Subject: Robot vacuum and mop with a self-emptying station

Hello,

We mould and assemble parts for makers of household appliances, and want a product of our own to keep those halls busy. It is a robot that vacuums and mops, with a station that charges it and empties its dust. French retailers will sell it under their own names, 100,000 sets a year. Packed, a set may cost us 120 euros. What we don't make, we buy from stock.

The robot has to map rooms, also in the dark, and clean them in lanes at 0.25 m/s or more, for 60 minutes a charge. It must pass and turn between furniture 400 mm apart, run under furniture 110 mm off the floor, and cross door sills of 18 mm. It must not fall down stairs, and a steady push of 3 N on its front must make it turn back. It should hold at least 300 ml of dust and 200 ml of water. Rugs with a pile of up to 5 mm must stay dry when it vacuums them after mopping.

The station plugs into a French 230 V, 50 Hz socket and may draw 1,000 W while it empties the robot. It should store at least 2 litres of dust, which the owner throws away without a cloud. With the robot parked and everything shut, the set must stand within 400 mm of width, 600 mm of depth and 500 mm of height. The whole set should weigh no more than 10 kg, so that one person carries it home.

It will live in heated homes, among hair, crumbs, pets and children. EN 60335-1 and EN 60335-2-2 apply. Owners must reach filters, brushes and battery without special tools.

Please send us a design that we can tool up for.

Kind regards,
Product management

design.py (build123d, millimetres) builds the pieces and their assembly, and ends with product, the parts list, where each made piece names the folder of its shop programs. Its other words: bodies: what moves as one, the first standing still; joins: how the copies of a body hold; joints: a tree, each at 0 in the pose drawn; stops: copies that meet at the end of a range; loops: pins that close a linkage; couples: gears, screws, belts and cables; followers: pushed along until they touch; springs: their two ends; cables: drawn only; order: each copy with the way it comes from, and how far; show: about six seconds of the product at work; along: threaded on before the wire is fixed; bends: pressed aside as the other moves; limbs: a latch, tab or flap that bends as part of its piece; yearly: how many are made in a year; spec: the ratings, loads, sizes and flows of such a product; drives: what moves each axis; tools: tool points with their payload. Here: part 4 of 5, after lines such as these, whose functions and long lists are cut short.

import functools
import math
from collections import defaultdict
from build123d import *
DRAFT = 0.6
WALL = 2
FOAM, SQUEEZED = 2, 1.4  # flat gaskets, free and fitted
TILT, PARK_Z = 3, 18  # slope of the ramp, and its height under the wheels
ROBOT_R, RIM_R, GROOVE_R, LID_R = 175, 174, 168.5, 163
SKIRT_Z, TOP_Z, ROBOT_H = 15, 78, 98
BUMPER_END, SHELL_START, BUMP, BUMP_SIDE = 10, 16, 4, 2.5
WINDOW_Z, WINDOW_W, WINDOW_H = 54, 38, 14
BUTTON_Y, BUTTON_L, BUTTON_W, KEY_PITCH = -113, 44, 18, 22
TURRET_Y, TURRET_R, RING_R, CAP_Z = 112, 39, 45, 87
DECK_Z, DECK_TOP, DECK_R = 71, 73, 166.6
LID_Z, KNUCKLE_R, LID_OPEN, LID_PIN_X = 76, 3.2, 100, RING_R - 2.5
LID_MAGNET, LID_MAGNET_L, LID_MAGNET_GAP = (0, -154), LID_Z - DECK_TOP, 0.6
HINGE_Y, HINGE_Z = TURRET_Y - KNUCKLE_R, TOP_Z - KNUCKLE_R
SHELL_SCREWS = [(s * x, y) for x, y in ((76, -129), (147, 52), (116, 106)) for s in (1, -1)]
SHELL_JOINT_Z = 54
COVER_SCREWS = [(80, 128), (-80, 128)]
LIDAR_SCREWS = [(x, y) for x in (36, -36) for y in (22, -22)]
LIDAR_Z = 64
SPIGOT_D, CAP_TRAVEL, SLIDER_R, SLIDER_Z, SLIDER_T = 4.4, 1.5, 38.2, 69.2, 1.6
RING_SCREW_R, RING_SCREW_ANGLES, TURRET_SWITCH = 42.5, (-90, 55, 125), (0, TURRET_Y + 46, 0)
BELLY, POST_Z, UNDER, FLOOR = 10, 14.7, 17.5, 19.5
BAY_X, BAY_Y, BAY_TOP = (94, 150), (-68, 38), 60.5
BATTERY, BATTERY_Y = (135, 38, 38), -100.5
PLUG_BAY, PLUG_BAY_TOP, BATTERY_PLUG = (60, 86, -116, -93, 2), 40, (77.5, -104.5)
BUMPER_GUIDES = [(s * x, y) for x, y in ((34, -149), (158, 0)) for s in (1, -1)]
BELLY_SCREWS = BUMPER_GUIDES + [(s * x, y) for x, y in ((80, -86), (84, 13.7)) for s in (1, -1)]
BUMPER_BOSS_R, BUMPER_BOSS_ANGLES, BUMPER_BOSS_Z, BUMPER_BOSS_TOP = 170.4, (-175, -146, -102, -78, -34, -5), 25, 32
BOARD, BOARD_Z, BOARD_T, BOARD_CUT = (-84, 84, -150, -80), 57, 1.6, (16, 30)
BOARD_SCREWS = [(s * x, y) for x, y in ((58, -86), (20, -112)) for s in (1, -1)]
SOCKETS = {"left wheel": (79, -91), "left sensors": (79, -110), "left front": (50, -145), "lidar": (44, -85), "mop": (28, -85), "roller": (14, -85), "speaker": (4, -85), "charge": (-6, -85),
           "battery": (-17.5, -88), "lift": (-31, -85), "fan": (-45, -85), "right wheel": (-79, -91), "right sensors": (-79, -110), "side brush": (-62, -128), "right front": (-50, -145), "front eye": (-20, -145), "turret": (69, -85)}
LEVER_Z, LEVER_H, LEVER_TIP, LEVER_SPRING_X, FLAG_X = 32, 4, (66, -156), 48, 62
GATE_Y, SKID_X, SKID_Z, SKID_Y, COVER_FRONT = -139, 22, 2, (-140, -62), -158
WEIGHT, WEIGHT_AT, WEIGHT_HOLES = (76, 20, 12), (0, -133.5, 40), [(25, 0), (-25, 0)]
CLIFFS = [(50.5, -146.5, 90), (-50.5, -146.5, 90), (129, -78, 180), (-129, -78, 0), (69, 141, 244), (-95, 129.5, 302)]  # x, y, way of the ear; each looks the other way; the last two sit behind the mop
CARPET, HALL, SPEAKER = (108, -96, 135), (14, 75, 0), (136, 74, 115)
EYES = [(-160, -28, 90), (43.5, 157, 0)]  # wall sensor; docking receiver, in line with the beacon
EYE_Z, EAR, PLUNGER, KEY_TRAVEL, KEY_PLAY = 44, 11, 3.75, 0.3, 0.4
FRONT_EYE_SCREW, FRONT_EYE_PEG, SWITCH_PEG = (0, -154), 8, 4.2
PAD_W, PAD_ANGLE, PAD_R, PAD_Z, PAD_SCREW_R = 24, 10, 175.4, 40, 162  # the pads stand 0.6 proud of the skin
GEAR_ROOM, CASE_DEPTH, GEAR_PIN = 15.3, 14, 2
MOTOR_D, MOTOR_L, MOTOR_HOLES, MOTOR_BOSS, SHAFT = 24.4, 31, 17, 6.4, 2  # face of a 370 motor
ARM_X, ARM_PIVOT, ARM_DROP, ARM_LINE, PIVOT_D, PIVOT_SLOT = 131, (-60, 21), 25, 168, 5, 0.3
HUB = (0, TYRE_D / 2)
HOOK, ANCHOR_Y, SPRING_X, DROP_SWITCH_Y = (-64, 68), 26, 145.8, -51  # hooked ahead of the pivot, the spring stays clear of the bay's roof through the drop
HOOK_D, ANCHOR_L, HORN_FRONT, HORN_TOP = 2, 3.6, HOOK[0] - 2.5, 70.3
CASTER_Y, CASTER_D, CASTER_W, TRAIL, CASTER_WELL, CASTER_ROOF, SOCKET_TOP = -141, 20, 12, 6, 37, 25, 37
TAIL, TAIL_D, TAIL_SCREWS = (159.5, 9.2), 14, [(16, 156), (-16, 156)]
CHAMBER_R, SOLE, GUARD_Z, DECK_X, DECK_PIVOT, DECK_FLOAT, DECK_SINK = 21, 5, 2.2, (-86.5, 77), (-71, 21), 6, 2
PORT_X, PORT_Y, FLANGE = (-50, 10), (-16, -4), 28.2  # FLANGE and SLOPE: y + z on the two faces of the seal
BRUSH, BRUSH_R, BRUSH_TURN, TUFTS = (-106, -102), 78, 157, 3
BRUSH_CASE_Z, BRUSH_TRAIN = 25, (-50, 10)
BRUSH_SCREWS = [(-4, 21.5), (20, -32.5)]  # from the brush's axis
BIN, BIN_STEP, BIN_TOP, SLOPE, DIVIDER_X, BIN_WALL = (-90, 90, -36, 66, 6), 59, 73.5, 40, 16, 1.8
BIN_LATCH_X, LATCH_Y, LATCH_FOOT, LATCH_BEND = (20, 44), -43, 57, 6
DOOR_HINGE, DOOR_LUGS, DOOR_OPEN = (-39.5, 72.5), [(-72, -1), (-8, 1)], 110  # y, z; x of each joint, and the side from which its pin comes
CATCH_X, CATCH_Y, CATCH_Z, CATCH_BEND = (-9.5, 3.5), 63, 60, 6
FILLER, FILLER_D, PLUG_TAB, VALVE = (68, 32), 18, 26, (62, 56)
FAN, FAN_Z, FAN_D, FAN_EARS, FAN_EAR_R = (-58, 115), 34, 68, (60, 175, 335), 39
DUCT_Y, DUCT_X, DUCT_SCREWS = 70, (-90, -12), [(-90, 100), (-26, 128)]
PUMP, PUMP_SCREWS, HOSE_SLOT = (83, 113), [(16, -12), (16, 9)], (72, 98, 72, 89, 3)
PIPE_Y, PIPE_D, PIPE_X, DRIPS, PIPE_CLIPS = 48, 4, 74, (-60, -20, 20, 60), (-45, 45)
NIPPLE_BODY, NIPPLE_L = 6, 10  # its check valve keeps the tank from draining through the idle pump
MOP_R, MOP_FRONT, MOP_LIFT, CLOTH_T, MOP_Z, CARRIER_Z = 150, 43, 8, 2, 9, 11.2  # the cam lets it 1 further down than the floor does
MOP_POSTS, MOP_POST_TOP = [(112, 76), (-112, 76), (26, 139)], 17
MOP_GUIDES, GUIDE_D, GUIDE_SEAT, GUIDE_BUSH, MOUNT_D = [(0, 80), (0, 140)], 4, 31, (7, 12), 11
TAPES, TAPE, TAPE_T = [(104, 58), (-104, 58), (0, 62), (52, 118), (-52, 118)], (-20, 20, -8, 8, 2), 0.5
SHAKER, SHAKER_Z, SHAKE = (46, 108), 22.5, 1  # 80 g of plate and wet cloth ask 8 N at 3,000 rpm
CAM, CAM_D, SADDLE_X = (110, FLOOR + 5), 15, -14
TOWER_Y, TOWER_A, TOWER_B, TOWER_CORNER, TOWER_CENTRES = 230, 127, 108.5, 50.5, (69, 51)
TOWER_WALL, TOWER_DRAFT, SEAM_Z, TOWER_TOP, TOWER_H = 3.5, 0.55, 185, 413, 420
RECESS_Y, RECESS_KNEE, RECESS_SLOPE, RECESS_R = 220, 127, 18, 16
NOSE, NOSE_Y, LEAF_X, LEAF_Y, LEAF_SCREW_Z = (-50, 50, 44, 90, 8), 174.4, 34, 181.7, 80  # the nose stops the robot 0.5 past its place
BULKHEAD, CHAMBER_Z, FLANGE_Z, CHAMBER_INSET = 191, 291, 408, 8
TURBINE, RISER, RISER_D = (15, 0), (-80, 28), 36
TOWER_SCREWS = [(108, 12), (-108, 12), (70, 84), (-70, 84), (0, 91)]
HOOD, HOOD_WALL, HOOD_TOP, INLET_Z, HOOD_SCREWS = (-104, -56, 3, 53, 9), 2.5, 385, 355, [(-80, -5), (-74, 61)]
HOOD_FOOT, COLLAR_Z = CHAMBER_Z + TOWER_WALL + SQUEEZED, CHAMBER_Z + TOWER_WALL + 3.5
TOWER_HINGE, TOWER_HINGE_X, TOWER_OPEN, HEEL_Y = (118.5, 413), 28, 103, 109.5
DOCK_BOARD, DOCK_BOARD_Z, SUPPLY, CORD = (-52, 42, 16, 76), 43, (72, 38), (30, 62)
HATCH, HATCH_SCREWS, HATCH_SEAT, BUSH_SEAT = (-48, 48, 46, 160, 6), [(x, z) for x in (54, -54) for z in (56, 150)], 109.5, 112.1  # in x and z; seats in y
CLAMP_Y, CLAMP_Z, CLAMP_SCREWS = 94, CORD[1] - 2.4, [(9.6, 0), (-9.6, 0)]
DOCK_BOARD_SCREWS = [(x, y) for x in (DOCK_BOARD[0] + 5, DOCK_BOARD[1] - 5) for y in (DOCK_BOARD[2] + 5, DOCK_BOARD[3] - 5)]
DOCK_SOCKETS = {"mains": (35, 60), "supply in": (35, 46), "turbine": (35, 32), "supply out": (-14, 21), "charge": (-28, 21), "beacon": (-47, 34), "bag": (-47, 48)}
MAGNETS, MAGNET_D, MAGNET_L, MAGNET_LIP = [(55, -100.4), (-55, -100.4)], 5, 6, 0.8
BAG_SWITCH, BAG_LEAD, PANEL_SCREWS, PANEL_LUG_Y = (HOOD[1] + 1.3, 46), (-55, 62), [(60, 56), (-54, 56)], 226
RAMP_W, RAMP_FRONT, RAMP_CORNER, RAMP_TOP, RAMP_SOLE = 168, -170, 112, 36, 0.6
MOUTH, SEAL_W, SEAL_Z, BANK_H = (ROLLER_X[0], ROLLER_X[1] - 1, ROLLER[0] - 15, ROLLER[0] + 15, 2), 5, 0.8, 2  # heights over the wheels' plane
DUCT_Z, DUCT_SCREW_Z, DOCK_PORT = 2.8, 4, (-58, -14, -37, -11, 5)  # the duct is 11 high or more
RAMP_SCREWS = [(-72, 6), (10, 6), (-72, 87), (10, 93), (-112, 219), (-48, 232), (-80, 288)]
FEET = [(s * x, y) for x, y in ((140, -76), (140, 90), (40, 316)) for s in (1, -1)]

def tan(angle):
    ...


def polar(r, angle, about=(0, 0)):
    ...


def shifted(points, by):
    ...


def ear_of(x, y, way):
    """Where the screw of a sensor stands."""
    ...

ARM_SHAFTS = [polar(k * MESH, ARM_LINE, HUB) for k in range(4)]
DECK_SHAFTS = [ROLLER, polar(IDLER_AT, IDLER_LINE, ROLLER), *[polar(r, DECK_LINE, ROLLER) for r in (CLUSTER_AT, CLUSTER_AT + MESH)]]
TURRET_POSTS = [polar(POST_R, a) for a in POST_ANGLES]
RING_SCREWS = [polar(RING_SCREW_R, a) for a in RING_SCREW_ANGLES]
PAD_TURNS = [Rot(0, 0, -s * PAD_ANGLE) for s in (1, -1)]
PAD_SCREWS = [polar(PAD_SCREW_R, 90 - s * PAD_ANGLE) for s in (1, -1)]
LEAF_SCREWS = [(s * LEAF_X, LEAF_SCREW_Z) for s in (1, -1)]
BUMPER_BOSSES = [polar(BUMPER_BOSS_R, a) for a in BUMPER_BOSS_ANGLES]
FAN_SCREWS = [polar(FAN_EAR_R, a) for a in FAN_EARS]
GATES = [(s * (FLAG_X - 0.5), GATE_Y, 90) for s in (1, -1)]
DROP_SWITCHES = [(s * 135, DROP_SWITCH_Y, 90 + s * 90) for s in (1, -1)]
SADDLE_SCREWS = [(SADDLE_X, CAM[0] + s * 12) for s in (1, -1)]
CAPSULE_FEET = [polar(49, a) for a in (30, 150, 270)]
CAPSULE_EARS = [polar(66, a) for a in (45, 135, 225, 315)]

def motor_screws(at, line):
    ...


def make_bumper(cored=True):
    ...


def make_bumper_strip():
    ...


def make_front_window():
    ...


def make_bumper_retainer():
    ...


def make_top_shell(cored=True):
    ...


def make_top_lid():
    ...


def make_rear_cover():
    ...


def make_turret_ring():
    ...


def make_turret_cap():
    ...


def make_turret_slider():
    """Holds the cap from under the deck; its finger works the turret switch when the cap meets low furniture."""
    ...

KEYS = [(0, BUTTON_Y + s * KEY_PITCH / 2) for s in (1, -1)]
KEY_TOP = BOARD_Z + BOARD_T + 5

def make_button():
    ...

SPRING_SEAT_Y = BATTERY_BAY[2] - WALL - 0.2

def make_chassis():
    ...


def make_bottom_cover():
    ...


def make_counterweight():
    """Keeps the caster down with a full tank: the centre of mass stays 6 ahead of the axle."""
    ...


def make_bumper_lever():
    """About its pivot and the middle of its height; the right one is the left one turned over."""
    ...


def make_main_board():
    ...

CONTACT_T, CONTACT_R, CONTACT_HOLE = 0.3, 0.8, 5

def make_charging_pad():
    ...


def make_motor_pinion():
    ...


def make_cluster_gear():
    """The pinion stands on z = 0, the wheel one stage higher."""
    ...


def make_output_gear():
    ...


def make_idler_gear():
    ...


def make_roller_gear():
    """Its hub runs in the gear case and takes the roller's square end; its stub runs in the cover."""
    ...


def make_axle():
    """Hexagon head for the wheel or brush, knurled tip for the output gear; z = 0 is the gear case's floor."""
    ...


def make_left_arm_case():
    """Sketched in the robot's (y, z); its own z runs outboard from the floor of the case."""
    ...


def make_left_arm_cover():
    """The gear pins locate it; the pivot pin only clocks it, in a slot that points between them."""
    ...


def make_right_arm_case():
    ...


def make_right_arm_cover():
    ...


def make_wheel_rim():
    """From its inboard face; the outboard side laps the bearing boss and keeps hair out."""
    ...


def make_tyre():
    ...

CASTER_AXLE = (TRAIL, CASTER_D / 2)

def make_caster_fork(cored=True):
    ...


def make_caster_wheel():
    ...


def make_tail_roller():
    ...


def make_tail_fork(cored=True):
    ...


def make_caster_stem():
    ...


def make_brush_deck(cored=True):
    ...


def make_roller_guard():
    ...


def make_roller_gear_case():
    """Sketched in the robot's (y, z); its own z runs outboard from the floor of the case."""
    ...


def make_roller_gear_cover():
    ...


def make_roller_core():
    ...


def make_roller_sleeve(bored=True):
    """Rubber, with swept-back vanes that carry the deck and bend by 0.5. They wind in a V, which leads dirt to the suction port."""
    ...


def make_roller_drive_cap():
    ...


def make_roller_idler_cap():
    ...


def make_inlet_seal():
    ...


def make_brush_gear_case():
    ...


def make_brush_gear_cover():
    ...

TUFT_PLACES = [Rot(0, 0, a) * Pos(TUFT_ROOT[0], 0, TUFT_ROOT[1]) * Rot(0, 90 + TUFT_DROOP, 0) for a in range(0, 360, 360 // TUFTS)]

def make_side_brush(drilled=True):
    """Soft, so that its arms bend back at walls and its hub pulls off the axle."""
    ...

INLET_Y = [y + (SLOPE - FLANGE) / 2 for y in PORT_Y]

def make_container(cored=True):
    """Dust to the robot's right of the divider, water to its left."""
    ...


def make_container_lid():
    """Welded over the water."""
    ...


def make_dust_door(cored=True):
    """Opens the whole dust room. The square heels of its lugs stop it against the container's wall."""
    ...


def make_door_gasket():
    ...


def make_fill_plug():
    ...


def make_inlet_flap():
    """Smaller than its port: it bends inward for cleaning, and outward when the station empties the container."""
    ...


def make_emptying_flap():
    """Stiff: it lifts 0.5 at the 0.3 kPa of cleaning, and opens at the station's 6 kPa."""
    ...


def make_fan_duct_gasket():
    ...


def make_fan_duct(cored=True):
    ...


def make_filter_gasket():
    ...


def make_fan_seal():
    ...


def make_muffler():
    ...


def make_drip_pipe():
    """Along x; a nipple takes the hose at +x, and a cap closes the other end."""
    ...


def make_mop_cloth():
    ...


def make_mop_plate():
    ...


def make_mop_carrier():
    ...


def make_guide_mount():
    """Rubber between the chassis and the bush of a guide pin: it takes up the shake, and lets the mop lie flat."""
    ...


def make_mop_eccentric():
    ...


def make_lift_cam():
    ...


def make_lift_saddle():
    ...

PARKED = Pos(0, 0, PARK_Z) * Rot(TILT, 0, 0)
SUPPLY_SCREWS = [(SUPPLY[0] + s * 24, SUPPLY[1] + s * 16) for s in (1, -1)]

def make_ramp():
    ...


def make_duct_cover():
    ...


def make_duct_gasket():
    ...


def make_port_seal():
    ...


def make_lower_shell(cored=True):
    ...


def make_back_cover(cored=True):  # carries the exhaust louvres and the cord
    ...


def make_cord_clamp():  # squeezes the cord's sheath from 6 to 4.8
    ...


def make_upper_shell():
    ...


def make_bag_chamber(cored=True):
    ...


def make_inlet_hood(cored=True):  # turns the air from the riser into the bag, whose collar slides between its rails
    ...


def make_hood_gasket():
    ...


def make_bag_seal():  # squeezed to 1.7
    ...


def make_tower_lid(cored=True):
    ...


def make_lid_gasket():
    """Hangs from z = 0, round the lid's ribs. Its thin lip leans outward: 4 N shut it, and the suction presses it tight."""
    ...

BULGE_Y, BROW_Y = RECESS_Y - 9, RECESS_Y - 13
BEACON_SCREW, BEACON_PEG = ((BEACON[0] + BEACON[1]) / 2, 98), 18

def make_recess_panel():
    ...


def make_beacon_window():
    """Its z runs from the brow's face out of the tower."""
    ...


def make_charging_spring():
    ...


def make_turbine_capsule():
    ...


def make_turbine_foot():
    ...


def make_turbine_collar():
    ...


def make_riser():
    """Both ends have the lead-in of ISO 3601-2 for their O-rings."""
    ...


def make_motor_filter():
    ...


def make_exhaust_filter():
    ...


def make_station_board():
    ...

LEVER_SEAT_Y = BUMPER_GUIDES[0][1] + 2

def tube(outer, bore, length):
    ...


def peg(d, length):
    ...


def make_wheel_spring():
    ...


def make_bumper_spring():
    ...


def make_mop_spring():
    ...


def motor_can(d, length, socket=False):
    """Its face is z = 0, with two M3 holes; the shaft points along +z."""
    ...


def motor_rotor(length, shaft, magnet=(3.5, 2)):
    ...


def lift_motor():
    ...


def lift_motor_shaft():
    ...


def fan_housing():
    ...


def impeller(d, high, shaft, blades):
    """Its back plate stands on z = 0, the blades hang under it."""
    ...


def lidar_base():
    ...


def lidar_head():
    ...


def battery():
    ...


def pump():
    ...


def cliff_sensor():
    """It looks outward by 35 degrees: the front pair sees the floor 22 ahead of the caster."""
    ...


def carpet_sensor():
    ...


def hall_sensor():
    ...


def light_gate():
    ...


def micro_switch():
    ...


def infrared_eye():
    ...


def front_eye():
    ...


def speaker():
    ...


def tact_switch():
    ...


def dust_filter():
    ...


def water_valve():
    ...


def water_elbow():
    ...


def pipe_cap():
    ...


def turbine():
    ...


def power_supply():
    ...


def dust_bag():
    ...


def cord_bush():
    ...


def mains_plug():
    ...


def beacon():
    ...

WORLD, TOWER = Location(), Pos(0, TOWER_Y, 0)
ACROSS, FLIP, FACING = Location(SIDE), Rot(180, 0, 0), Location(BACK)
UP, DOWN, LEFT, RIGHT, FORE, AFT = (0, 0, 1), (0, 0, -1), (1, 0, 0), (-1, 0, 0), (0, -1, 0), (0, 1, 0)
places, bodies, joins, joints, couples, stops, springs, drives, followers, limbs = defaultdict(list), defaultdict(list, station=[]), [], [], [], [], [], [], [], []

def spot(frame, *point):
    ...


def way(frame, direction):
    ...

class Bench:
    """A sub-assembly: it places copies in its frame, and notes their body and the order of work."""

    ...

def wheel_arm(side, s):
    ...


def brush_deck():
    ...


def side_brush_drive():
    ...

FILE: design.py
def mop_unit():
    b = Bench("mop unit", PARKED, "mop lift")
    b.joint("mop lift", (0, CAM[0], GUIDE_SEAT), UP, "robot", "slide", range=[-MOP_LIFT, 0.2])
    b.joint("mop eccentric", (*SHAKER, SHAKER_Z), UP)
    b.joint("mop plate", (*MOP_POSTS[2], MOP_Z), LEFT, kind="slide", range=[-SHAKE - 0.4, SHAKE + 0.4])
    carrier = b.put("Mop carrier")
    for guide in MOP_GUIDES:
        b.put("Pin 4x40", Pos(*guide, CARRIER_Z + 1.3), press=carrier)
        spring = b.put("Mop spring", Pos(*guide, CARRIER_Z + WALL))
        springs.append({"copy": spring, "from": ["mop lift", spot(PARKED, *guide, CARRIER_Z + WALL)], "to": ["robot", spot(PARKED, *guide, GUIDE_SEAT)]})
    motor = b.unit("Mop motor", "Mop motor rotor", Pos(*SHAKER, SHAKER_Z) * FLIP, "mop eccentric")
    b.screws("M3x5", motor_screws(SHAKER, 0), SHAKER_Z - WALL, DOWN)
    eccentric = b.put("Mop eccentric", Pos(*SHAKER, CARRIER_Z + 0.4), DOWN, body="mop eccentric", press=motor[1])
    b.put("Eccentric bearing", Pos(SHAKER[0], SHAKER[1] + SHAKE, CARRIER_Z + 0.4), DOWN, body="mop eccentric", press=eccentric)
    b.put("Mop plate", come=DOWN, body="mop plate")
    b.step([b.copy("Washer M4", Pos(*p, MOP_POST_TOP), "mop plate") for p in MOP_POSTS])
    b.screws("2.9x6.5", MOP_POSTS, MOP_POST_TOP + 0.8, body="mop plate")
    drives.append({"joint": "mop eccentric", "by": motor, "rated": 0.005, "peak": 0.015, "speed": 18000})  # the wet cloth asks 0.003
    return b


def container():
    b = Bench("container", PARKED, "container")
    freed = {"drive.slide": DRIVE, "robot lid": LID_OPEN, "container latch": LATCH_BEND}
    b.joint("container", (0, 20, BIN_TOP), UP, "robot", "slide", range=[0, 60], comes_out=True, holds_by="hand", after=freed)
    box = b.put("Container")
    middle = sum(INLET_Y) / 2
    b.put("Inlet flap", Pos(0, middle, SLOPE + BIN_WALL * math.sqrt(2) - middle) * Rot(-45, 0, 0) * Pos(sum(PORT_X), 0, 0) * Rot(0, 0, 180), glue=box)
    b.put("Emptying flap", Pos(BIN[0] + BIN_WALL, 0, BIN_TOP) * Rot(0, -DRAFT, 0) * Pos(0, 0, -BIN_TOP) * ACROSS, (0.1, 0, 1), glue=box)
    b.put("Water valve", Pos(*VALVE, FLOOR), press=box, snap=box)
    b.put("Magnet", Pos(DIVIDER_X - 4.8, BIN[3] - 5.8, FLOOR + BIN_WALL), glue=box)  # for the Hall sensor
    lid = b.put("Container lid", weld=box)
    limbs.append({"name": "container latch", "of": lid, "box": [[BIN_LATCH_X[0] - 1, LATCH_Y - 3, LATCH_FOOT + 3], [BIN_LATCH_X[1] + 1, LATCH_Y + 2.5, TOP_Z]], "at": spot(PARKED, sum(BIN_LATCH_X) / 2, LATCH_Y + 1, LATCH_FOOT + 1), "axis": way(PARKED, RIGHT), "range": [0, LATCH_BEND]})
    stops.append({"joint": "container", "at": 0, "between": [box, "Chassis-1"]})
    b.put("Fill plug", Pos(*FILLER, BIN_TOP), press=lid)
    b.put("Dust filter", Pos(0, BIN[3], BIN_TOP) * Rot(-DRAFT, 0, 0) * Pos(0, 0, -BIN_TOP) * FACING, AFT, press=box)
    b.joint("dust door", (-40, *DOOR_HINGE), LEFT, range=[0, DOOR_OPEN], holds_by="hand", after={**freed, "container": 60, "door catch": CATCH_BEND})
    flap = Bench("dust door", PARKED, "dust door")
    door = flap.put("Dust door")
    gasket = flap.put("Door gasket", Pos(0, 0, BIN_TOP - FOAM), DOWN, glue=door)
    b.steps.append({"group": flap.name, "steps": flap.steps})
    b.step(["@dust door"], path=[way(PARKED, (0, 0.8, 0)), way(PARKED, (0, 0, 40))])  # its catch is hooked in first
    for x, s in DOOR_LUGS:
        b.put("Door pin", Pos(x + s * 1.2 - 6, *DOOR_HINGE) * ACROSS, (s, 0, 0), 14, "dust door", press=door)
    limbs.append({"name": "door catch", "of": door, "box": [[CATCH_X[0] - 1, CATCH_Y - 0.5, CATCH_Z - 6], [CATCH_X[1] + 1, CATCH_Y + 4, BIN_TOP - 1]], "at": spot(PARKED, sum(CATCH_X) / 2, CATCH_Y + 2, BIN_TOP - 1), "axis": way(PARKED, LEFT), "range": [0, CATCH_BEND]})
    stops.extend([{"joint": "dust door", "at": 0, "between": [gasket, box]}, {"joint": "dust door", "at": DOOR_OPEN, "between": [door, box]}])
    return b


def caster():
    b = Bench("caster", PARKED * Pos(0, CASTER_Y, 0), "caster")
    b.joint("caster", (0, 0, CASTER_ROOF + 5), UP, "robot")
    b.joint("caster wheel", (0, *CASTER_AXLE), LEFT)
    b.put("Caster fork")
    wheel = b.put("Caster wheel", Pos(0, *CASTER_AXLE) * ACROSS, DOWN, body="caster wheel")
    b.put("Wheel pin", Pos(-9, *CASTER_AXLE) * ACROSS, LEFT, body="caster wheel", press=wheel)
    return b


def tail_roller():
    b = Bench("tail", PARKED, "robot")
    b.joint("tail roller", (0, *TAIL), LEFT)
    b.put("Tail fork")
    wheel = b.put("Tail roller", Pos(0, *TAIL) * ACROSS, DOWN, body="tail roller")
    b.put("Wheel pin", Pos(-9, *TAIL) * ACROSS, LEFT, body="tail roller", press=wheel)
    return b


def top_shell():
    b, turret = Bench("top", PARKED, "robot"), Pos(0, TURRET_Y, 0)
    b.joint("robot lid", (0, HINGE_Y, HINGE_Z), RIGHT, range=[0, LID_OPEN], after={"drive.slide": DRIVE})
    b.joint("lidar", (0, TURRET_Y, LIDAR_Z), UP)
    shell = b.put("Top shell")
    b.put("Lid magnet", Pos(*LID_MAGNET, DECK_TOP - LID_MAGNET_L - LID_MAGNET_GAP), glue=shell)
    flap = Bench("robot lid", PARKED, "robot lid")
    lid = flap.put("Top lid")
    flap.put("Lid magnet", Pos(*LID_MAGNET, DECK_TOP), DOWN, glue=lid)
    b.take(flap)
    b.put("Turret ring", turret)
    b.screws("2.2x6.5", RING_SCREWS, DECK_Z - 1, DOWN, turret)
    cap = b.put("Turret cap", turret, body="turret cap")
    slider = b.put("Turret slider", turret, DOWN, body="turret cap")
    b.screws("2.2x13", TURRET_POSTS, SLIDER_Z, DOWN, turret, "turret cap")
    switch = [b.copy("Turret switch", Pos(*TURRET_SWITCH[:2], DECK_Z) * FLIP), b.copy("Turret switch plunger", Pos(0, TURRET_SWITCH[1], DECK_Z - 4) * FACING, "turret switch")]
    b.step(switch, DOWN)
    b.screws("2.2x6.5", [ear_of(*TURRET_SWITCH)], DECK_Z - WALL, DOWN)
    b.joint("turret cap", (0, TURRET_Y, DECK_TOP), AFT, kind="slide", range=[0, CAP_TRAVEL])
    b.joint("turret switch", (0, TURRET_SWITCH[1], DECK_Z - 4), AFT, kind="slide", range=[-0.5, CAP_TRAVEL + 0.5])
    followers.append({"joint": "turret switch", "between": [switch[1], slider], "toward": -1})  # the switch's spring pushes the cap forward
    stops.extend({"joint": "turret cap", "at": end, "between": [cap, shell]} for end in (0, CAP_TRAVEL))
    cover = b.put("Rear cover")
    b.screws("2.2x6.5", COVER_SCREWS, DECK_Z - WALL, DOWN)
    lidar = b.unit("Lidar base", "Lidar head", turret * Pos(0, 0, LIDAR_Z), "lidar", DOWN, 100)
    b.screws("2.9x9.5", LIDAR_SCREWS, LIDAR_Z - WALL, DOWN, turret)
    b.put("Button", come=DOWN, body="button")
    stops.extend([{"joint": "robot lid", "at": 0, "between": [lid, shell]}, {"joint": "robot lid", "at": LID_OPEN, "between": [lid, cover]}])
    drives.append({"joint": "lidar", "by": lidar, "rated": 0.005, "peak": 0.015, "speed": 1800})
    return b


def bumper():
    b = Bench("bumper", PARKED, "bumper")
    sway = round(math.degrees(BUMP_SIDE / (ROBOT_R - BUMPER_GUIDES[0][1])), 2)
    b.joint("bumper", (0, ROBOT_R, SKIRT_Z), AFT, "robot", "turn-slide", about=way(PARKED, UP), range={"slide": [0, BUMP], "turn": [-sway, sway]}, after={"bumper.slide": 2.7})
    shell = b.put("Bumper")
    b.put("Bumper strip", come=FORE, travel=150, glue=shell)
    b.put("Front window", come=AFT, glue=shell)
    stops.extend({"joint": f"bumper.{move}", "at": end, "between": ["Bumper retainer-1", "Chassis-1"]} for move, end in (("slide", 0), ("slide", BUMP), ("turn", -sway), ("turn", sway)))
    return b


def robot():
    b = Bench("robot", PARKED, "robot")
    # the robot roams freely on its wheels. Backing in, the tail roller climbs the ramp first and keeps the raised mop clear, while the sprung wheels reach down to the floor;
    rise = TILT - math.degrees(math.asin(PARK_Z / DRIVE))
    b.joint("drive", (0, *HUB), (0, *polar(1, 180 - rise)), "station", "turn-slide", moves="robot", about=[-1, 0, 0], range={"slide": [0, DRIVE], "turn": [0, TILT]}, lifts_off=True, comes_out=True, holds_by=["Tyre-1", "Ramp-1"])
    chassis = b.put("Chassis")
    # mop and water
    pipe_at = Pos(0, PIPE_Y, UNDER - PIPE_D / 2 - 0.3)
    pipe = b.put("Drip pipe", pipe_at, DOWN, snap=chassis)
    b.put("Pipe cap", pipe_at * Pos(-PIPE_X, 0, 0) * ACROSS, RIGHT, 10, press=pipe)
    b.put("Hose nipple", pipe_at * Pos(PIPE_X, 0, 0) * ACROSS, LEFT, 10, press=pipe)
    b.put("Water elbow", Pos(*VALVE, FLOOR), DOWN, snap=chassis)
    for guide in MOP_GUIDES:
        mount = b.put("Guide mount", Pos(*guide, GUIDE_SEAT + WALL), press=chassis)
        b.put("Guide bush", Pos(*guide, GUIDE_SEAT + WALL), press=mount)
    b.take(mop_unit(), DOWN)
    b.take(tail_roller(), DOWN)
    b.screws("2.2x6.5", TAIL_SCREWS, UNDER - WALL, DOWN)
    lift = Bench("lift drive", PARKED, "robot")
    lift.joint("lift cam", (0, *CAM), LEFT, after={"drive.slide": DRIVE, "drive.turn": TILT})
    motor = lift.unit("Lift motor", "Lift motor shaft", Pos(-5, *CAM) * ACROSS, "lift cam")
    cam = lift.put("Lift cam", Pos(1.5, *CAM) * ACROSS * Rot(0, 180, 0), LEFT, body="lift cam", press=motor[1])
    b.steps.append({"group": lift.name, "steps": lift.steps})
    b.step(["@lift drive"], path=[way(PARKED, (-6, 0, 0)), way(PARKED, (0, 0, 70))])
    b.put("Lift saddle", Pos(SADDLE_X, CAM[0], FLOOR))
    b.screws("2.2x6.5", SADDLE_SCREWS, FLOOR + WALL)
    followers.append({"joint": "mop lift", "between": ["Mop carrier-1", cam], "toward": -1})
    drives.append({"joint": "lift cam", "by": motor, "rated": 0.07, "peak": 0.25, "speed": 180})
    b.put("Pump", Pos(*PUMP, FLOOR))
    b.screws("2.2x6.5", shifted(PUMP_SCREWS, PUMP), FLOOR + WALL)
    # suction
    b.sensors("Cliff sensor", CLIFFS)  # before the fan, which covers a screw of the right tail one
    b.put("Fan duct gasket", Pos(0, 0, FLOOR), glue=chassis)
    duct = b.put("Fan duct")
    b.screws("2.2x6.5", DUCT_SCREWS, FLOOR + SQUEEZED + WALL)
    b.put("Filter gasket", Pos(0, DUCT_Y, FLOOR) * Rot(-DRAFT, 0, 0) * Pos(0, 0, -FLOOR) * FACING, FORE, 30, glue=duct)
    b.put("Fan seal", Pos(*FAN, FAN_Z - 2), glue=duct)
    b.joint("fan", (*FAN, FAN_Z + 20), UP)
    fan = [b.copy("Fan", Pos(*FAN, FAN_Z)), b.copy("Fan impeller", Pos(*FAN, FAN_Z + 14.5), "fan")]
    b.step(fan)
    b.screws("2.9x9.5", shifted(FAN_SCREWS, FAN), FAN_Z + WALL)
    drives.append({"joint": "fan", "by": fan, "rated": 0.01, "peak": 0.02, "speed": 108000})
    b.put("Muffler", Pos(-138, 0, 0) * ACROSS, glue=chassis)
    # sensors and contacts
    b.sensors("Bumper switch", GATES)
    b.sensors("Carpet sensor", [CARPET])
    b.sensors("Hall sensor", [HALL])
    b.sensors("Loudspeaker", [SPEAKER])
    b.step([b.copy("Charging pad", turn * Pos(0, PAD_SCREW_R, PAD_Z)) for turn in PAD_TURNS])
    b.screws("2.9x6.5", PAD_SCREWS, PAD_Z + CONTACT_T)
    b.sensors("Infrared sensor", EYES, EYE_Z)
    b.sensors("Microswitch", DROP_SWITCHES, BAY_TOP + WALL)
    b.put("Front sensor", Pos(*FRONT_EYE_SCREW, WINDOW_Z - 6))
    b.screws("2.9x9.5", [FRONT_EYE_SCREW], WINDOW_Z - 6 + WALL)
    socket = b.put("Battery socket", Pos(*BATTERY_PLUG, PLUG_BAY_TOP), DOWN, snap=chassis)
    # bumper levers, wheel arms and their springs
    for side, s in (("left", 1), ("right", -1)):
        pivot, z, name = BUMPER_GUIDES[s < 0], LEVER_Z + LEVER_H / 2, f"{side} bumper lever"
        b.joint(name, (*pivot, z), (0, 0, s), range=[-1, 9])
        lever = b.put("Bumper lever", Pos(*pivot, z) * Rot(0, 90 - 90 * s, 0), body=name)
        b.put("Washer M4", Pos(*pivot, LEVER_Z + LEVER_H + 0.2))
        b.screws("2.9x9.5", [pivot], LEVER_Z + LEVER_H + 1)
        spring = b.put("Bumper spring", Pos(s * LEVER_SPRING_X, SPRING_SEAT_Y, z) * FACING)
        springs.append({"copy": spring, "from": ["robot", spot(PARKED, s * LEVER_SPRING_X, SPRING_SEAT_Y, z)], "to": [name, spot(PARKED, s * LEVER_SPRING_X, LEVER_SEAT_Y, z)]})
        followers.append({"joint": name, "between": [lever, "Bumper-1"], "toward": -1})
        b.take(wheel_arm(side, s), DOWN)
        spring = b.put("Wheel spring", Pos(s * SPRING_X, ANCHOR_Y, HOOK[1]) * FACING)
        springs.append({"copy": spring, "from": ["robot", spot(PARKED, s * SPRING_X, ANCHOR_Y + ANCHOR_L, HOOK[1])], "to": [f"{side} arm", spot(PARKED, s * SPRING_X, HOOK[0] + HOOK_D / 2, HOOK[1])]})
    b.take(caster(), DOWN)
    b.put("Caster stem", Pos(0, CASTER_Y, SOCKET_TOP + 0.1), body="caster", press="Caster fork-1")
    brush_drive, brush_axle = side_brush_drive()
    b.take(brush_drive)
    b.screws("2.9x22", shifted(BRUSH_SCREWS, BRUSH), BRUSH_CASE_Z + CASE_DEPTH + WALL)
    b.put("Counterweight", Pos(*WEIGHT_AT))
    b.screws("2.9x22", shifted(WEIGHT_HOLES, WEIGHT_AT), WEIGHT_AT[2] + WEIGHT[2])
    # board and covers
    board = b.put("Main board", Pos(0, 0, BOARD_Z))
    for key in KEYS:
        switch = [b.copy("Tact switch", Pos(*key, BOARD_Z + BOARD_T)), b.copy("Tact switch plunger", Pos(*key, KEY_TOP - 2.5), "button")]
        b.step(switch)
        joins.append([switch[0], board, "solder"])
    b.joint("button", (0, BUTTON_Y, DECK_Z), DOWN, kind="slide", range=[-KEY_PLAY, KEY_TRAVEL], holds_by=switch)
    stops.extend([{"joint": "button", "at": -KEY_PLAY, "between": ["Button-1", "Top shell-1"]}, {"joint": "button", "at": KEY_TRAVEL, "between": switch[::-1]}])
    b.screws("2.2x6.5", BOARD_SCREWS, BOARD_Z + BOARD_T)
    b.take(brush_deck(), DOWN)  # all leads are plugged into the board while it lies open
    b.take(container())
    b.take(top_shell())
    b.screws("2.9x9.5", SHELL_SCREWS, SHELL_JOINT_Z - WALL, DOWN)
    b.take(bumper(), FORE, 200)
    b.put("Bumper retainer", come=DOWN, body="bumper")
    b.screws("2.2x6.5", BUMPER_BOSSES, BUMPER_BOSS_Z - WALL, DOWN, body="bumper")
    b.put("Battery", Pos(0, BATTERY_Y, BELLY + WALL), DOWN)
    b.put("Battery plug", Pos(*BATTERY_PLUG, PLUG_BAY_TOP), DOWN, press=socket)
    b.put("Bottom cover", come=DOWN)
    b.screws("2.9x9.5", BELLY_SCREWS, POST_Z - WALL, DOWN)
    brush = Bench("side brush", PARKED * Pos(*BRUSH, 0) * Rot(0, 0, BRUSH_TURN), "side brush")
    hub = brush.put("Side brush", snap=brush_axle)
    for place in TUFT_PLACES:
        brush.put("Bristle tuft", place, way(place, UP), 12, glue=hub)
    b.take(brush, DOWN)
    mop = Bench("mop cloth", PARKED, "mop plate")  # the cloth brings the sticky hook patches to their places; from then on it peels off them by hand
    cloth = mop.put("Mop cloth", Pos(0, 0, MOP_Z - CLOTH_T))
    for p in TAPES:
        loops, hooks = mop.copy("Loop tape", Pos(*p, MOP_Z)), mop.copy("Hook tape", Pos(*p, MOP_Z + TAPE_T))
        mop.step([loops, hooks])
        joins.extend([[loops, cloth, "sew"], [hooks, "Mop plate-1", "glue"]])
    b.take(mop, DOWN)
    return b


def recess_panel():
    b = Bench("recess", WORLD, "station")
    panel = b.put("Recess panel")
    b.put("Beacon window", Pos(0, BROW_Y + 0.3, 0) * FACING, AFT, press=panel)
    b.put("Beacon", Pos(BEACON_SCREW[0], RECESS_Y, BEACON_SCREW[1]), AFT)
    b.screws("2.2x6.5", [BEACON_SCREW], -RECESS_Y - BOARD_T, DOWN, FACING)
    b.step([b.copy("Charging spring", Pos(x, LEAF_Y, z) * Rot(-90, 0, 0)) for x, z in LEAF_SCREWS], AFT)
    b.screws("2.9x6.5", LEAF_SCREWS, -LEAF_Y - CONTACT_T, DOWN, FACING)
    return b


def bag_chamber():
    b, floor = Bench("chamber", TOWER, "station"), CHAMBER_Z + TOWER_WALL
    chamber = b.put("Bag chamber")
    for magnet in MAGNETS:
        b.put("Magnet", Pos(*magnet, FLANGE_Z + TOWER_WALL - MAGNET_LIP - MAGNET_L), DOWN, 10, glue=chamber)
    b.put("O-ring", Pos(*RISER, CHAMBER_Z - 7.25), DOWN, press=chamber)
    b.put("Hood gasket", Pos(0, 0, floor), travel=130, glue=chamber)
    hood = b.put("Inlet hood", travel=130)
    b.screws("3.5x13", HOOD_SCREWS, HOOD_FOOT + TOWER_WALL)
    b.put("Bag seal", Pos(HOOD[1], RISER[1], HOOD_FOOT) * Rot(0, -DRAFT, 0) * Pos(0, 0, INLET_Z - HOOD_FOOT) * ACROSS, LEFT, 20, glue=hood)
    b.put("Microswitch", Pos(*BAG_SWITCH, CHAMBER_Z) * Rot(0, 0, 90) * FLIP, DOWN)
    b.screws("2.2x9.5", [ear_of(*BAG_SWITCH, 90)], CHAMBER_Z - WALL, DOWN)
    return b


def station():
    b, ground, axis = Bench("station", TOWER, "station"), TOWER.inverse(), Pos(*TURBINE, 0)
    ramp = b.put("Ramp", ground)
    cover = Bench("duct cover", WORLD, "station")
    cover.put("Duct gasket", Pos(0, 0, DUCT_Z), glue=cover.put("Duct cover"))
    b.take(cover, DOWN)
    b.screws("3.5x9.5", RAMP_SCREWS, DUCT_SCREW_Z, DOWN, ground)
    for foot in FEET:
        b.put("Foot", ground * Pos(*foot, 3), DOWN, glue=ramp)
    b.put("Port seal", ground * PARKED * Pos(0, 0, SEAL_Z), glue=ramp)
    b.put("O-ring", Pos(*RISER, RAMP_TOP + 7.25), press=ramp)
    b.take(recess_panel(), UP, 60)
    b.screws("3.5x13", PANEL_SCREWS, -PANEL_LUG_Y - 3, DOWN, ground * FACING)
    b.put("Station board", Pos(0, 0, DOCK_BOARD_Z))
    b.screws("2.9x9.5", DOCK_BOARD_SCREWS, DOCK_BOARD_Z + BOARD_T)
    b.put("Power supply", Pos(*SUPPLY, DOCK_BOARD_Z))
    b.screws("2.9x9.5", SUPPLY_SCREWS, DOCK_BOARD_Z + WALL)
    lower = Bench("lower shell", TOWER, "station")
    shell = lower.put("Lower shell")
    lower.put("Exhaust filter", axis * Pos(0, 0, BULKHEAD - TOWER_WALL - 6), DOWN, 190, glue=shell)
    b.take(lower, UP, 200)
    b.screws("3.5x13", TOWER_SCREWS, RAMP_TOP + TOWER_WALL)
    b.put("Riser", Pos(*RISER, RAMP_TOP + 0.1), travel=200)
    b.put("Turbine capsule", axis * Pos(0, 0, BULKHEAD))
    b.screws("3.5x13", CAPSULE_FEET, BULKHEAD + TOWER_WALL, on=axis)
    b.put("Turbine foot", axis * Pos(0, 0, BULKHEAD + TOWER_WALL), travel=110)
    b.joint("turbine", (*TURBINE, BULKHEAD + 40), UP)
    motor = [b.copy("Turbine", axis * Pos(0, 0, BULKHEAD + TOWER_WALL + 3)), b.copy("Turbine impeller", axis * Pos(0, 0, BULKHEAD + 78) * FLIP, "turbine")]
    b.step(motor, UP, 110)
    drives.append({"joint": "turbine", "by": motor, "rated": 0.2, "peak": 0.5, "speed": 180000})
    b.put("Turbine collar", axis * Pos(0, 0, CHAMBER_Z - 5), press=motor[0])
    upper = b.put("Upper shell", travel=130)
    b.take(bag_chamber(), UP, 150)
    b.screws("3.5x13", CAPSULE_EARS, CHAMBER_Z + TOWER_WALL, on=axis)
    back = Bench("back cover", TOWER, "station")  # turbine, bag switch and cord are plugged into the board through the hatch, before this shuts it
    plate = back.put("Back cover")
    back.put("Cord bush", Pos(CORD[0], BUSH_SEAT, CORD[1]) * Rot(-90, 0, 0), AFT, snap=plate)
    back.put("Cord clamp", Pos(CORD[0], CLAMP_Y, CLAMP_Z), travel=20)
    back.screws("2.9x9.5", shifted(CLAMP_SCREWS, (CORD[0], CLAMP_Y)), CLAMP_Z + 3)
    b.take(back, AFT, 40)
    b.screws("2.9x9.5", HATCH_SCREWS, -HATCH_SEAT, DOWN, FACING)
    b.put("Motor filter", axis * Pos(0, 0, CHAMBER_Z + TOWER_WALL), travel=130, press="Bag chamber-1")
    b.joint("dust bag", (BAG_SWITCH[0], RISER[1], INLET_Z), UP, kind="slide", range=[0, 120], comes_out=True, holds_by="hand", after={"tower lid": TOWER_OPEN})
    stops.append({"joint": "dust bag", "at": 0, "between": [b.put("Dust bag", travel=130, body="dust bag"), "Inlet hood-1"]})
    b.joint("tower lid", (0, *TOWER_HINGE), RIGHT, range=[0, TOWER_OPEN])
    top = Bench("tower lid", TOWER, "tower lid")
    lid = top.put("Tower lid")
    top.put("Lid gasket", Pos(0, 0, TOWER_H - TOWER_WALL), DOWN, glue=lid)
    for magnet in MAGNETS:
        top.put("Magnet", Pos(*magnet, FLANGE_Z + TOWER_WALL + 0.1), DOWN, glue=lid)
    b.take(top)
    for s in (1, -1):
        b.put("Pin 3x18", Pos(s * (TOWER_HINGE_X + 5) - 9, *TOWER_HINGE) * ACROSS, (s, 0, 0), 25, "tower lid", press=lid)
    stops.extend([{"joint": "tower lid", "at": 0, "between": [lid, "Bag chamber-1"]}, {"joint": "tower lid", "at": TOWER_OPEN, "between": [lid, upper]}])
    b.put("Mains plug", Pos(*PLUG) * Rot(0, -90, 0) * Rot(0, 0, 90))
    b.take(robot(), (0, -1, 0.2), 380)
    return b


DRIVE, RAMP_RUN = 420, 180  # until the robot stands level on the floor; until its wheels have left the ramp
PLUG = (-20, 190, 18.3)
order = station().steps


# ---------------------------------------------------------------- cables and hoses
def lead(d, finish, *corners, frame=PARKED, body="robot", aside=0):
    """A cable along straight runs, bent at each corner (x, y, z) or (x, y, z, body) to a radius of 3.3 diameters or more."""
    points, owners = [Vector(*c[:3]) for c in corners], [c[3] if len(c) > 3 else body for c in corners]
    runs = [(b - a).normalized() for a, b in zip(points, points[1:])]
    across = runs[0].cross(runs[1]).normalized()
    marks = [(owners[0], points[0] + across * aside, runs[0])]
    for owner, point, before, after in zip(owners[1:], points[1:], runs, runs[1:]):
        ease = (3.3 * d + abs(aside)) * tan(before.get_angle(after) / 2)
        marks.append((owner, point - before * ease + across * aside, before))
        across -= (before + after) * across.dot(after) / (1 + before.dot(after))
        marks.append((owner, point + after * ease + across * aside, after))
    marks.append((owners[-1], points[-1] + across * aside, runs[-1]))
    marks = marks[:1] + [b for a, b in zip(marks, marks[1:]) if (b[1] - a[1]).dot(b[2]) > 0.2]
    return {"d": d, "finish": finish, "through": [[owner, spot(frame, *point), way(frame, tuple(run))] for owner, point, run in marks]}


def twin(d, finish, start, *corners, back="black plastic", pins=((0, 0), (0, 0)), **where):
    """Two wires side by side: out and back. Their pins lie so far (x, y) from the middle of the plug."""
    return [lead(d, colour, (*pin, start[2]), *corners, aside=s * d / 2, **where) for s, colour, pin in zip((1, -1), (finish, back), shifted(pins, start))]


PLUG_Z = BOARD_Z + BOARD_T + 7.4  # where the leads leave their plugs
XH, ZH = 2.5, 1.5  # pitches of the JST series


def round_rim(socket, s, lane, end):
    """From a socket on the board's rear edge, round the outside of a wheel housing, to the angle end behind the axle."""
    x, y = SOCKETS[socket]
    r, z, row = (162.3, 164.6)[lane % 2], 69.6 - 2.3 * (lane // 2), y + 8 - 2.4 * (lane % 2)
    rim = [polar(r + 2, -25)] + [polar(r, a) for a in range(-15, end + 1, 10)]  # it bows out round the arm's horn
    return [(x, y, PLUG_Z), (x + s * 8, row, z), (s * 70, row - 2, z), (s * 128, row - 6, z)] + [(s * a, b, z) for a, b in rim]


def from_socket(name):
    return (*SOCKETS[name], PLUG_Z)


def wheel_leads(side, s):
    arm, (y, z) = f"{side} arm", polar(-MOTOR_D / 2 - 3, ARM_LINE, ARM_SHAFTS[3])
    return [*twin(1.2, RED, from_socket(f"{side} wheel"), (s * 100, -74, 64.2), (s * 100, -14, 64.2), (s * 100, -14, 38), (s * 100, y, z, arm)),
            lead(1.2, YELLOW, from_socket(f"{side} wheel"), (s * 102, -76, 64.2), (s * 102, -17, 64.2), (s * 102, -17, 40), (s * 102, y, z + 2, arm)),  # encoder
            *twin(0.9, BLUE, from_socket(f"{side} wheel"), (s * 112, -72, 64), (s * 135, -64, 64.5), (s * 135, DROP_SWITCH_Y - 3, 65))]

def in_tower(d, finish, socket, *corners, lay=twin, **more):
    return lay(d, finish, (*DOCK_SOCKETS[socket], DOCK_BOARD_Z + BOARD_T + 9), *corners, frame=TOWER, body="station", **more)


RED, BLACK, YELLOW, BLUE = "red plastic", "black plastic", "yellow plastic", "blue plastic"
# Rails. Station: 230 V 4.5 A from the cord, through fuse F1 (T6.3 A) to the 20 V 1.2 A supply, and through relay K1 (16 A) and the motor's own cut-out to the turbine;
#   20 V through Q2 to the two charging springs; 5 V 0.1 A for the controller, the beacon (J6) and the bag switch (J7), which locks the turbine out.
# Robot: 14.4 V, 4 A running and 7 A peak, from the battery through its plug, fuse F1 and main switch Q9, which the power key or the station turns on and the controller holds;
#   charger U7 (16.8 V, 1 A, with the pack's thermistor) from the two pads; 5 V 1.5 A from U2, to the lidar through Q11; 3.3 V 0.5 A from U3, to the sensors through Q12.
#   wheel motors (limited to 0.8 A, and to 1.2 A for up to a second on a sill), encoders, drop switches: bridges U4 and U5, "left wheel" and "right wheel"; the bridges short the motors to brake
#   roller motor (3 A peak): Q1, "roller"; side brush: Q2, "side brush"; mop shaker: Q3, and pump: Q4, "mop"; mop lift: Q5, with its position switch, "lift"
#   roller, side brush and shaker each have a shunt, by which the controller finds a jam; turret switch: "turret"
#   fan (1.8 A, own driver): "fan"; lidar (5 V): "lidar"; loudspeaker: Q6, "speaker"
#   cliff, bumper, carpet, container, wall and docking sensors: "left sensors", "right sensors", "left front", "right front"; front sensor: "front eye"
#   Each sensor and encoder has one sheathed cable with its supply, ground and signal.
#   There is no emergency stop: either button, a dropped wheel or a silent lidar makes the controller switch all drives off.
cables = [
    *wheel_leads("left", 1), *wheel_leads("right", -1),
    *twin(1.8, RED, (SOCKETS["battery"][0], BOARD[3] - 4, 63), (SOCKETS["battery"][0], -62, 63), (-33, -62, 54.6), (-33, -100, 54.6), (BATTERY_PLUG[0], -102, 54.6), (BATTERY_PLUG[0], -102, PLUG_BAY_TOP + 5)),
    *twin(1.8, RED, (*BATTERY_PLUG, PLUG_BAY_TOP - 16), (*BATTERY_PLUG, 16), (BATTERY[0] / 2, BATTERY_PLUG[1], 16)),
    *twin(0.9, BLUE, *round_rim("turret", 1, 6, 55), (60, 146, 66), (5, TURRET_SWITCH[1], 66), pins=((-XH, 0), (0, 0))),
    *twin(1.3, RED, from_socket("roller"), (14, -74, 62), (22, -52, 56), (DECK_X[1] - MOTOR_L, DECK_SHAFTS[3][0], 55, "brush deck")),
    *twin(1, RED, from_socket("side brush"), (-78, -116, 67.5), (-94, -108, 66), (-99, -106, 61), pins=((0, -ZH), (0, 0))),
    *twin(1.1, YELLOW, *round_rim("lidar", 1, 0, 25), (128, 92, 68), (84, 110, 63), (63, TURRET_Y, 63)),
    *twin(1, RED, *round_rim("mop", 1, 2, 25), (124, 92, 62), (76, 92, 50), (52, 90, 50), (SHAKER[0] - 2, SHAKER[1] - 11, SHAKER_Z + 20, "mop lift"), pins=((-2 * XH, 0), (-XH, 0))),
    *twin(1, BLUE, *round_rim("mop", 1, 3, 45), (98, 132, 56), (74, 146, 34), (PUMP[0], PUMP[1] + 21, 30), pins=((0, 0), (XH, 0))),
    *twin(0.9, YELLOW, *round_rim("speaker", 1, 4, 25), (134, 80, 64), (132, 76, FLOOR + 36)),
    *[lead(1.6, colour, *round_rim("charge", s, 1, 65), (s * 36, 148, 52), (s * (PAD_SCREWS[0][0] + 5), PAD_SCREWS[0][1] - 2, PAD_Z + 0.8)) for s, colour in ((1, RED), (-1, BLACK))],
    *twin(1.2, RED, *round_rim("fan", -1, 0, 25), (-126, 92, 66), (-92, 112, 57), (FAN[0] - 18, FAN[1], 57)),
    *twin(1, BLUE, *round_rim("lift", -1, 2, 55), (-60, 150, 62), (-20, 142, 50), (-17, CAM[0], 44), (-17, CAM[0], FLOOR + 10)),
    lead(1.2, YELLOW, from_socket("right sensors"), (-100, -92, 67.3), *round_rim("lift", -1, 3, 65)[3:], (-20, 152, 54), (0, EYES[1][1], 58), (*EYES[1][:2], 58.5), (*EYES[1][:2], EYE_Z + 10)),
    lead(1.2, YELLOW, from_socket("right sensors"), (-100, -90, 65), (-128, -82, 65), (-149, -69.5, 65), (-157, -44, 63), (EYES[0][0], EYES[0][1] - 2, EYE_Z + 10)),
    lead(1.2, YELLOW, from_socket("right sensors"), (-96, -92, 64), (-129, -82, 60), (*CLIFFS[3][:2], FLOOR + 5)),
    lead(1.2, YELLOW, from_socket("left sensors"), (129, -86, 60), (*CLIFFS[2][:2], FLOOR + 5)),
    lead(1.2, YELLOW, from_socket("left sensors"), (96.4, -90, 63.6), (96.4, 88, 63.6), (*CLIFFS[4][:2], 46), (*CLIFFS[4][:2], FLOOR + 5)),
    lead(1.2, YELLOW, from_socket("right sensors"), (-96.4, -88, 64), (*CLIFFS[5][:2], 64), (*CLIFFS[5][:2], FLOOR + 5)),
    lead(1.2, BLUE, from_socket("left sensors"), (*CARPET[:2], 60), (*CARPET[:2], FLOOR + 6)),
    lead(1.2, BLACK, from_socket("left sensors"), (94.5, -90, 63.6), (94.5, 80, 63.6), (44, 78, 48), (HALL[0], HALL[1] - 1, FLOOR + 14)),
    *[lead(1.2, YELLOW, from_socket(f"{side} front"), (s * 50, -155, PLUG_Z), (s * 50, -155, 48), (s * 41.5, -130, 44), (s * 41.5, -130, FLOOR + 4), (s * 46, CLIFFS[0][1] + 4, FLOOR + 4)) for side, s in (("left", 1), ("right", -1))],
    *[lead(1.2, BLUE, from_socket(f"{side} front"), (s * 54, -155, PLUG_Z), (s * 54, -155, 48), (s * 57, GATE_Y, 46), (s * 57, GATE_Y, LEVER_Z + LEVER_H + 1)) for side, s in (("left", 1), ("right", -1))],
    lead(1.2, BLACK, from_socket("front eye"), (-12, -157, PLUG_Z), (-10, -162, WINDOW_Z + 6)),
    lead(1, YELLOW, (SOCKETS["battery"][0], BOARD[3] - 4, 65), (SOCKETS["battery"][0], -68, 65), (-20, -68, 54), (-20, -105, 54), (BATTERY_PLUG[0], -108, 54), (BATTERY_PLUG[0], -108, PLUG_BAY_TOP + 5)),  # thermistor
    lead(1, YELLOW, (BATTERY_PLUG[0], -108, PLUG_BAY_TOP - 16), (BATTERY_PLUG[0], -108, 16), (BATTERY[0] / 2, -108, 16)),
    lead(1.2, BLUE, *round_rim("lidar", 1, 5, 25), (126, 96, 64), (84, 114, 61), (63, TURRET_Y + 1, 61)),  # lidar data and speed
    lead(1.2, YELLOW, *round_rim("fan", -1, 4, 25), (-126, 96, 63), (-92, 116, 57), (FAN[0] - 17.7, FAN[1] + 3, 57)),  # fan speed and pulses
    lead(1.2, YELLOW, *round_rim("lift", -1, 5, 55), (-60, 147, 60), (-23, 140, 50), (-21, CAM[0], 44), (-21, CAM[0], FLOOR + 10)),  # lift position
    # silicone hoses: container to pump, pump to drip pipe
    lead(3, "clear", (VALVE[0] + 9, VALVE[1], 15.3), (84, VALVE[1] + 1, 15.3), (80, 75, 15.3), (77, 83.5, 25.5), (PUMP[0] - 6, PUMP[1] - 23, FLOOR + 6)),
    lead(3, "clear", (PUMP[0] + 6, PUMP[1] - 23, FLOOR + 6), (89, 83.5, 25.5), (91, 75, 15.3), (96, PIPE_Y, 15.2), (PIPE_X + NIPPLE_L, PIPE_Y, 15.2)),
    # station
    lead(6, "white plastic", (*PLUG,), (CORD[0], PLUG[1], 10), (CORD[0], 142, CORD[1]), (CORD[0], 84, CORD[1]), frame=TOWER, body="station"),
    *in_tower(2.2, "brown plastic", "mains", (35, 60, CORD[1]), (CORD[0], 76, CORD[1]), (CORD[0], 84, CORD[1]), back=BLUE),
    *in_tower(2.2, "brown plastic", "supply in", (35, 46, 68), (SUPPLY[0] - 19, 46, 68), back=BLUE),
    *in_tower(2.2, "brown plastic", "turbine", (35, 32, 120), (*TURBINE, 165), (*TURBINE, BULKHEAD + 6), back=BLUE),
    *in_tower(1.3, RED, "supply out", (-14, 21, 68), (SUPPLY[0] - 19, 14, 66)),
    *[in_tower(1.6, colour, "charge", (-28, 21, 76), (s * LEAF_X, -12, 80), (s * LEAF_X, LEAF_Y + 2.8 - TOWER_Y, LEAF_SCREW_Z), lay=lead) for s, colour in ((1, RED), (-1, BLACK))],
    *[in_tower(1.2, colour, "beacon", (-47, 34, 108), (26, 10, 110), (26, RECESS_Y + BOARD_T - TOWER_Y, 110), lay=lead, aside=1.2 * k) for k, colour in enumerate((RED, BLACK, YELLOW), -1)],  # 5 V, ground, code
    *in_tower(1, BLUE, "bag", (-47, 48, 120), (*BAG_LEAD, 160), (*BAG_LEAD, 220), (*BAG_SWITCH, 260), (*BAG_SWITCH, CHAMBER_Z - 6)),
]


def copies(piece, shape):
    return [place * shape for place in places[piece]]


if __name__ == "__main__":
    assembly = Compound(children=[
        *copies("Top shell", make_top_shell()),  # Top shell
        *copies("Top lid", make_top_lid()),  # Top lid
        *copies("Rear cover", make_rear_cover()),  # Rear cover
        *copies("Bumper", make_bumper()),  # Bumper
        *copies("Bumper retainer", make_bumper_retainer()),  # Bumper retainer
        *copies("Turret ring", make_turret_ring()),  # Turret ring
        *copies("Turret cap", make_turret_cap()),  # Turret cap
        *copies("Button", make_button()),  # Button
        *copies("Front window", make_front_window()),  # Front window
        *copies("Beacon window", make_beacon_window()),  # Beacon window
        *copies("Bumper strip", make_bumper_strip()),  # Bumper strip
        *copies("Chassis", make_chassis()),  # Chassis
        *copies("Fan duct", make_fan_duct()),  # Fan duct
        *copies("Mop plate", make_mop_plate()),  # Mop plate
        *copies("Mop carrier", make_mop_carrier()),  # Mop carrier
        *copies("Lift saddle", make_lift_saddle()),  # Lift saddle
        *copies("Wheel rim", make_wheel_rim()),  # Wheel rim
        *copies("Inlet hood", make_inlet_hood()),  # Inlet hood
        *copies("Bottom cover", make_bottom_cover()),  # Bottom cover
        *copies("Left arm case", make_left_arm_case()),  # Left arm case
        *copies("Left arm cover", make_left_arm_cover()),  # Left arm cover
        *copies("Right arm case", make_right_arm_case()),  # Right arm case
        *copies("Right arm cover", make_right_arm_cover()),  # Right arm cover
        *copies("Brush deck", make_brush_deck()),  # Brush deck
        *copies("Roller guard", make_roller_guard()),  # Roller guard
        *copies("Roller gear case", make_roller_gear_case()),  # Roller gear case
        *copies("Roller gear cover", make_roller_gear_cover()),  # Roller gear cover
        *copies("Brush gear case", make_brush_gear_case()),  # Brush gear case
        *copies("Brush gear cover", make_brush_gear_cover()),  # Brush gear cover
        *copies("Duct cover", make_duct_cover()),  # Duct cover
        *copies("Container", make_container()),  # Container
        *copies("Container lid", make_container_lid()),  # Container lid
        *copies("Cluster gear", make_cluster_gear()),  # Cluster gear
        *copies("Roller gear", make_roller_gear()),  # Roller gear
        *copies("Roller drive cap", make_roller_drive_cap()),  # Roller drive cap
        *copies("Roller idler cap", make_roller_idler_cap()),  # Roller idler cap
        *copies("Bumper lever", make_bumper_lever()),  # Bumper lever
        *copies("Mop eccentric", make_mop_eccentric()),  # Mop eccentric
        *copies("Lift cam", make_lift_cam()),  # Lift cam
        *copies("Caster wheel", make_caster_wheel()),  # Caster wheel
        *copies("Motor pinion", make_motor_pinion()),  # Motor pinion
        *copies("Output gear", make_output_gear()),  # Output gear
        *copies("Idler gear", make_idler_gear()),  # Idler gear
        *copies("Caster fork", make_caster_fork()),  # Caster fork
        *copies("Side brush", make_side_brush()),  # Side brush
        *copies("Tyre", make_tyre()),  # Tyre
        *copies("Turbine foot", make_turbine_foot()),  # Turbine foot
        *copies("Turbine collar", make_turbine_collar()),  # Turbine collar
        *copies("Roller sleeve", make_roller_sleeve()),  # Roller sleeve
        *copies("Fill plug", make_fill_plug()),  # Fill plug
        *copies("Inlet flap", make_inlet_flap()),  # Inlet flap
        *copies("Emptying flap", make_emptying_flap()),  # Emptying flap
        *copies("Inlet seal", make_inlet_seal()),  # Inlet seal
        *copies("Filter gasket", make_filter_gasket()),  # Filter gasket
        *copies("Fan seal", make_fan_seal()),  # Fan seal
        *copies("Fan duct gasket", make_fan_duct_gasket()),  # Fan duct gasket
        *copies("Duct gasket", make_duct_gasket()),  # Duct gasket
        *copies("Hood gasket", make_hood_gasket()),  # Hood gasket
        *copies("Bag seal", make_bag_seal()),  # Bag seal
        *copies("Muffler", make_muffler()),  # Muffler
        *copies("Port seal", make_port_seal()),  # Port seal
        *copies("Lid gasket", make_lid_gasket()),  # Lid gasket
        *copies("Motor filter", make_motor_filter()),  # Motor filter
        *copies("Exhaust filter", make_exhaust_filter()),  # Exhaust filter
        *copies("Mop cloth", make_mop_cloth()),  # Mop cloth
        *copies("Axle", make_axle()),  # Axle
        *copies("Caster stem", make_caster_stem()),  # Caster stem
        *copies("Counterweight", make_counterweight()),  # Counterweight
        *copies("Roller core", make_roller_core()),  # Roller core
        *copies("Drip pipe", make_drip_pipe()),  # Drip pipe
        *copies("Wheel spring", make_wheel_spring()),  # Wheel spring
        *copies("Bumper spring", make_bumper_spring()),  # Bumper spring
        *copies("Mop spring", make_mop_spring()),  # Mop spring
        *copies("Charging pad", make_charging_pad()),  # Charging pad
        *copies("Charging spring", make_charging_spring()),  # Charging spring
        *copies("Main board", make_main_board()),  # Main board
        *copies("Station board", make_station_board()),  # Station board
        *copies("Lower shell", make_lower_shell()),  # Lower shell
        *copies("Upper shell", make_upper_shell()),  # Upper shell
        *copies("Bag chamber", make_bag_chamber()),  # Bag chamber
        *copies("Tower lid", make_tower_lid()),  # Tower lid
        *copies("Ramp", make_ramp()),  # Ramp
        *copies("Recess panel", make_recess_panel()),  # Recess panel
        *copies("Turbine capsule", make_turbine_capsule()),  # Turbine capsule
        *copies("Riser", make_riser()),  # Riser
        *copies("Turret slider", make_turret_slider()),  # Turret slider
        *copies("Tail fork", make_tail_fork()),  # Tail fork
        *copies("Tail roller", make_tail_roller()),  # Tail roller
        *copies("Dust door", make_dust_door()),  # Dust door
        *copies("Door gasket", make_door_gasket()),  # Door gasket
        *copies("Guide mount", make_guide_mount()),  # Guide mount
        *copies("Back cover", make_back_cover()),  # Back cover
        *copies("Cord clamp", make_cord_clamp()),  # Cord clamp
        *copies("Wheel motor", motor_can(MOTOR_D, MOTOR_L, True)),  # Wheel motor
        *copies("Wheel motor rotor", motor_rotor(MOTOR_L, 15.5, (8, 3.3))),  # Wheel motor rotor
        *copies("Roller motor", motor_can(MOTOR_D, MOTOR_L)),  # Roller motor
        *copies("Roller motor rotor", motor_rotor(MOTOR_L, 11)),  # Roller motor rotor
        *copies("Flat motor", motor_can(32, 20)),  # Flat motor
        *copies("Flat motor rotor", motor_rotor(20, 10.5)),  # Flat motor rotor
        *copies("Mop motor", motor_can(32, 20)),  # Mop motor
        *copies("Mop motor rotor", motor_rotor(20, 10.5)),  # Mop motor rotor
        *copies("Lift motor", lift_motor()),  # Lift motor
        *copies("Lift motor shaft", lift_motor_shaft()),  # Lift motor shaft
        *copies("Fan", fan_housing()),  # Fan
        *copies("Fan impeller", impeller(54, 10, (3, 10.4), 9)),  # Fan impeller
        *copies("Lidar base", lidar_base()),  # Lidar base
        *copies("Lidar head", lidar_head()),  # Lidar head
        *copies("Turbine", turbine()),  # Turbine
        *copies("Turbine impeller", impeller(92, 13, (8, 67.9), 9)),  # Turbine impeller
        *copies("Battery", battery()),  # Battery
        *copies("Pump", pump()),  # Pump
        *copies("Cliff sensor", cliff_sensor()),  # Cliff sensor
        *copies("Bumper switch", light_gate()),  # Bumper switch
        *copies("Carpet sensor", carpet_sensor()),  # Carpet sensor
        *copies("Hall sensor", hall_sensor()),  # Hall sensor
        *copies("Loudspeaker", speaker()),  # Loudspeaker
        *copies("Infrared sensor", infrared_eye()),  # Infrared sensor
        *copies("Front sensor", front_eye()),  # Front sensor
        *copies("Microswitch", micro_switch()),  # Microswitch
        *copies("Tact switch", tact_switch()),  # Tact switch
        *copies("Tact switch plunger", peg(3.5, 2.5)),  # Tact switch plunger
        *copies("Dust filter", dust_filter()),  # Dust filter
        *copies("Water valve", water_valve()),  # Water valve
        *copies("Water elbow", water_elbow()),  # Water elbow
        *copies("Pipe cap", pipe_cap()),  # Pipe cap
        *copies("Power supply", power_supply()),  # Power supply
        *copies("Beacon", beacon()),  # Beacon
        *copies("Dust bag", dust_bag()),  # Dust bag
        *copies("Cord bush", cord_bush()),  # Cord bush
        *copies("Mains plug", mains_plug()),  # Mains plug
        *copies("Roller bush", tube(8, 4, 4)),  # Roller bush
        *copies("Wheel bearing", tube(11, 7, 5)),  # Wheel bearing
        *copies("Wheel bearing inner ring", tube(6.9, 5, 5)),  # Wheel bearing inner ring
        *copies("Eccentric bearing", tube(16, 8, 5)),  # Eccentric bearing
        *copies("Washer M4", tube(9, 4.3, 0.8)),  # Washer M4
        *copies("Magnet", peg(MAGNET_D, MAGNET_L)),  # Magnet
        *copies("Lid magnet", peg(MAGNET_D, LID_MAGNET_L)),  # Lid magnet
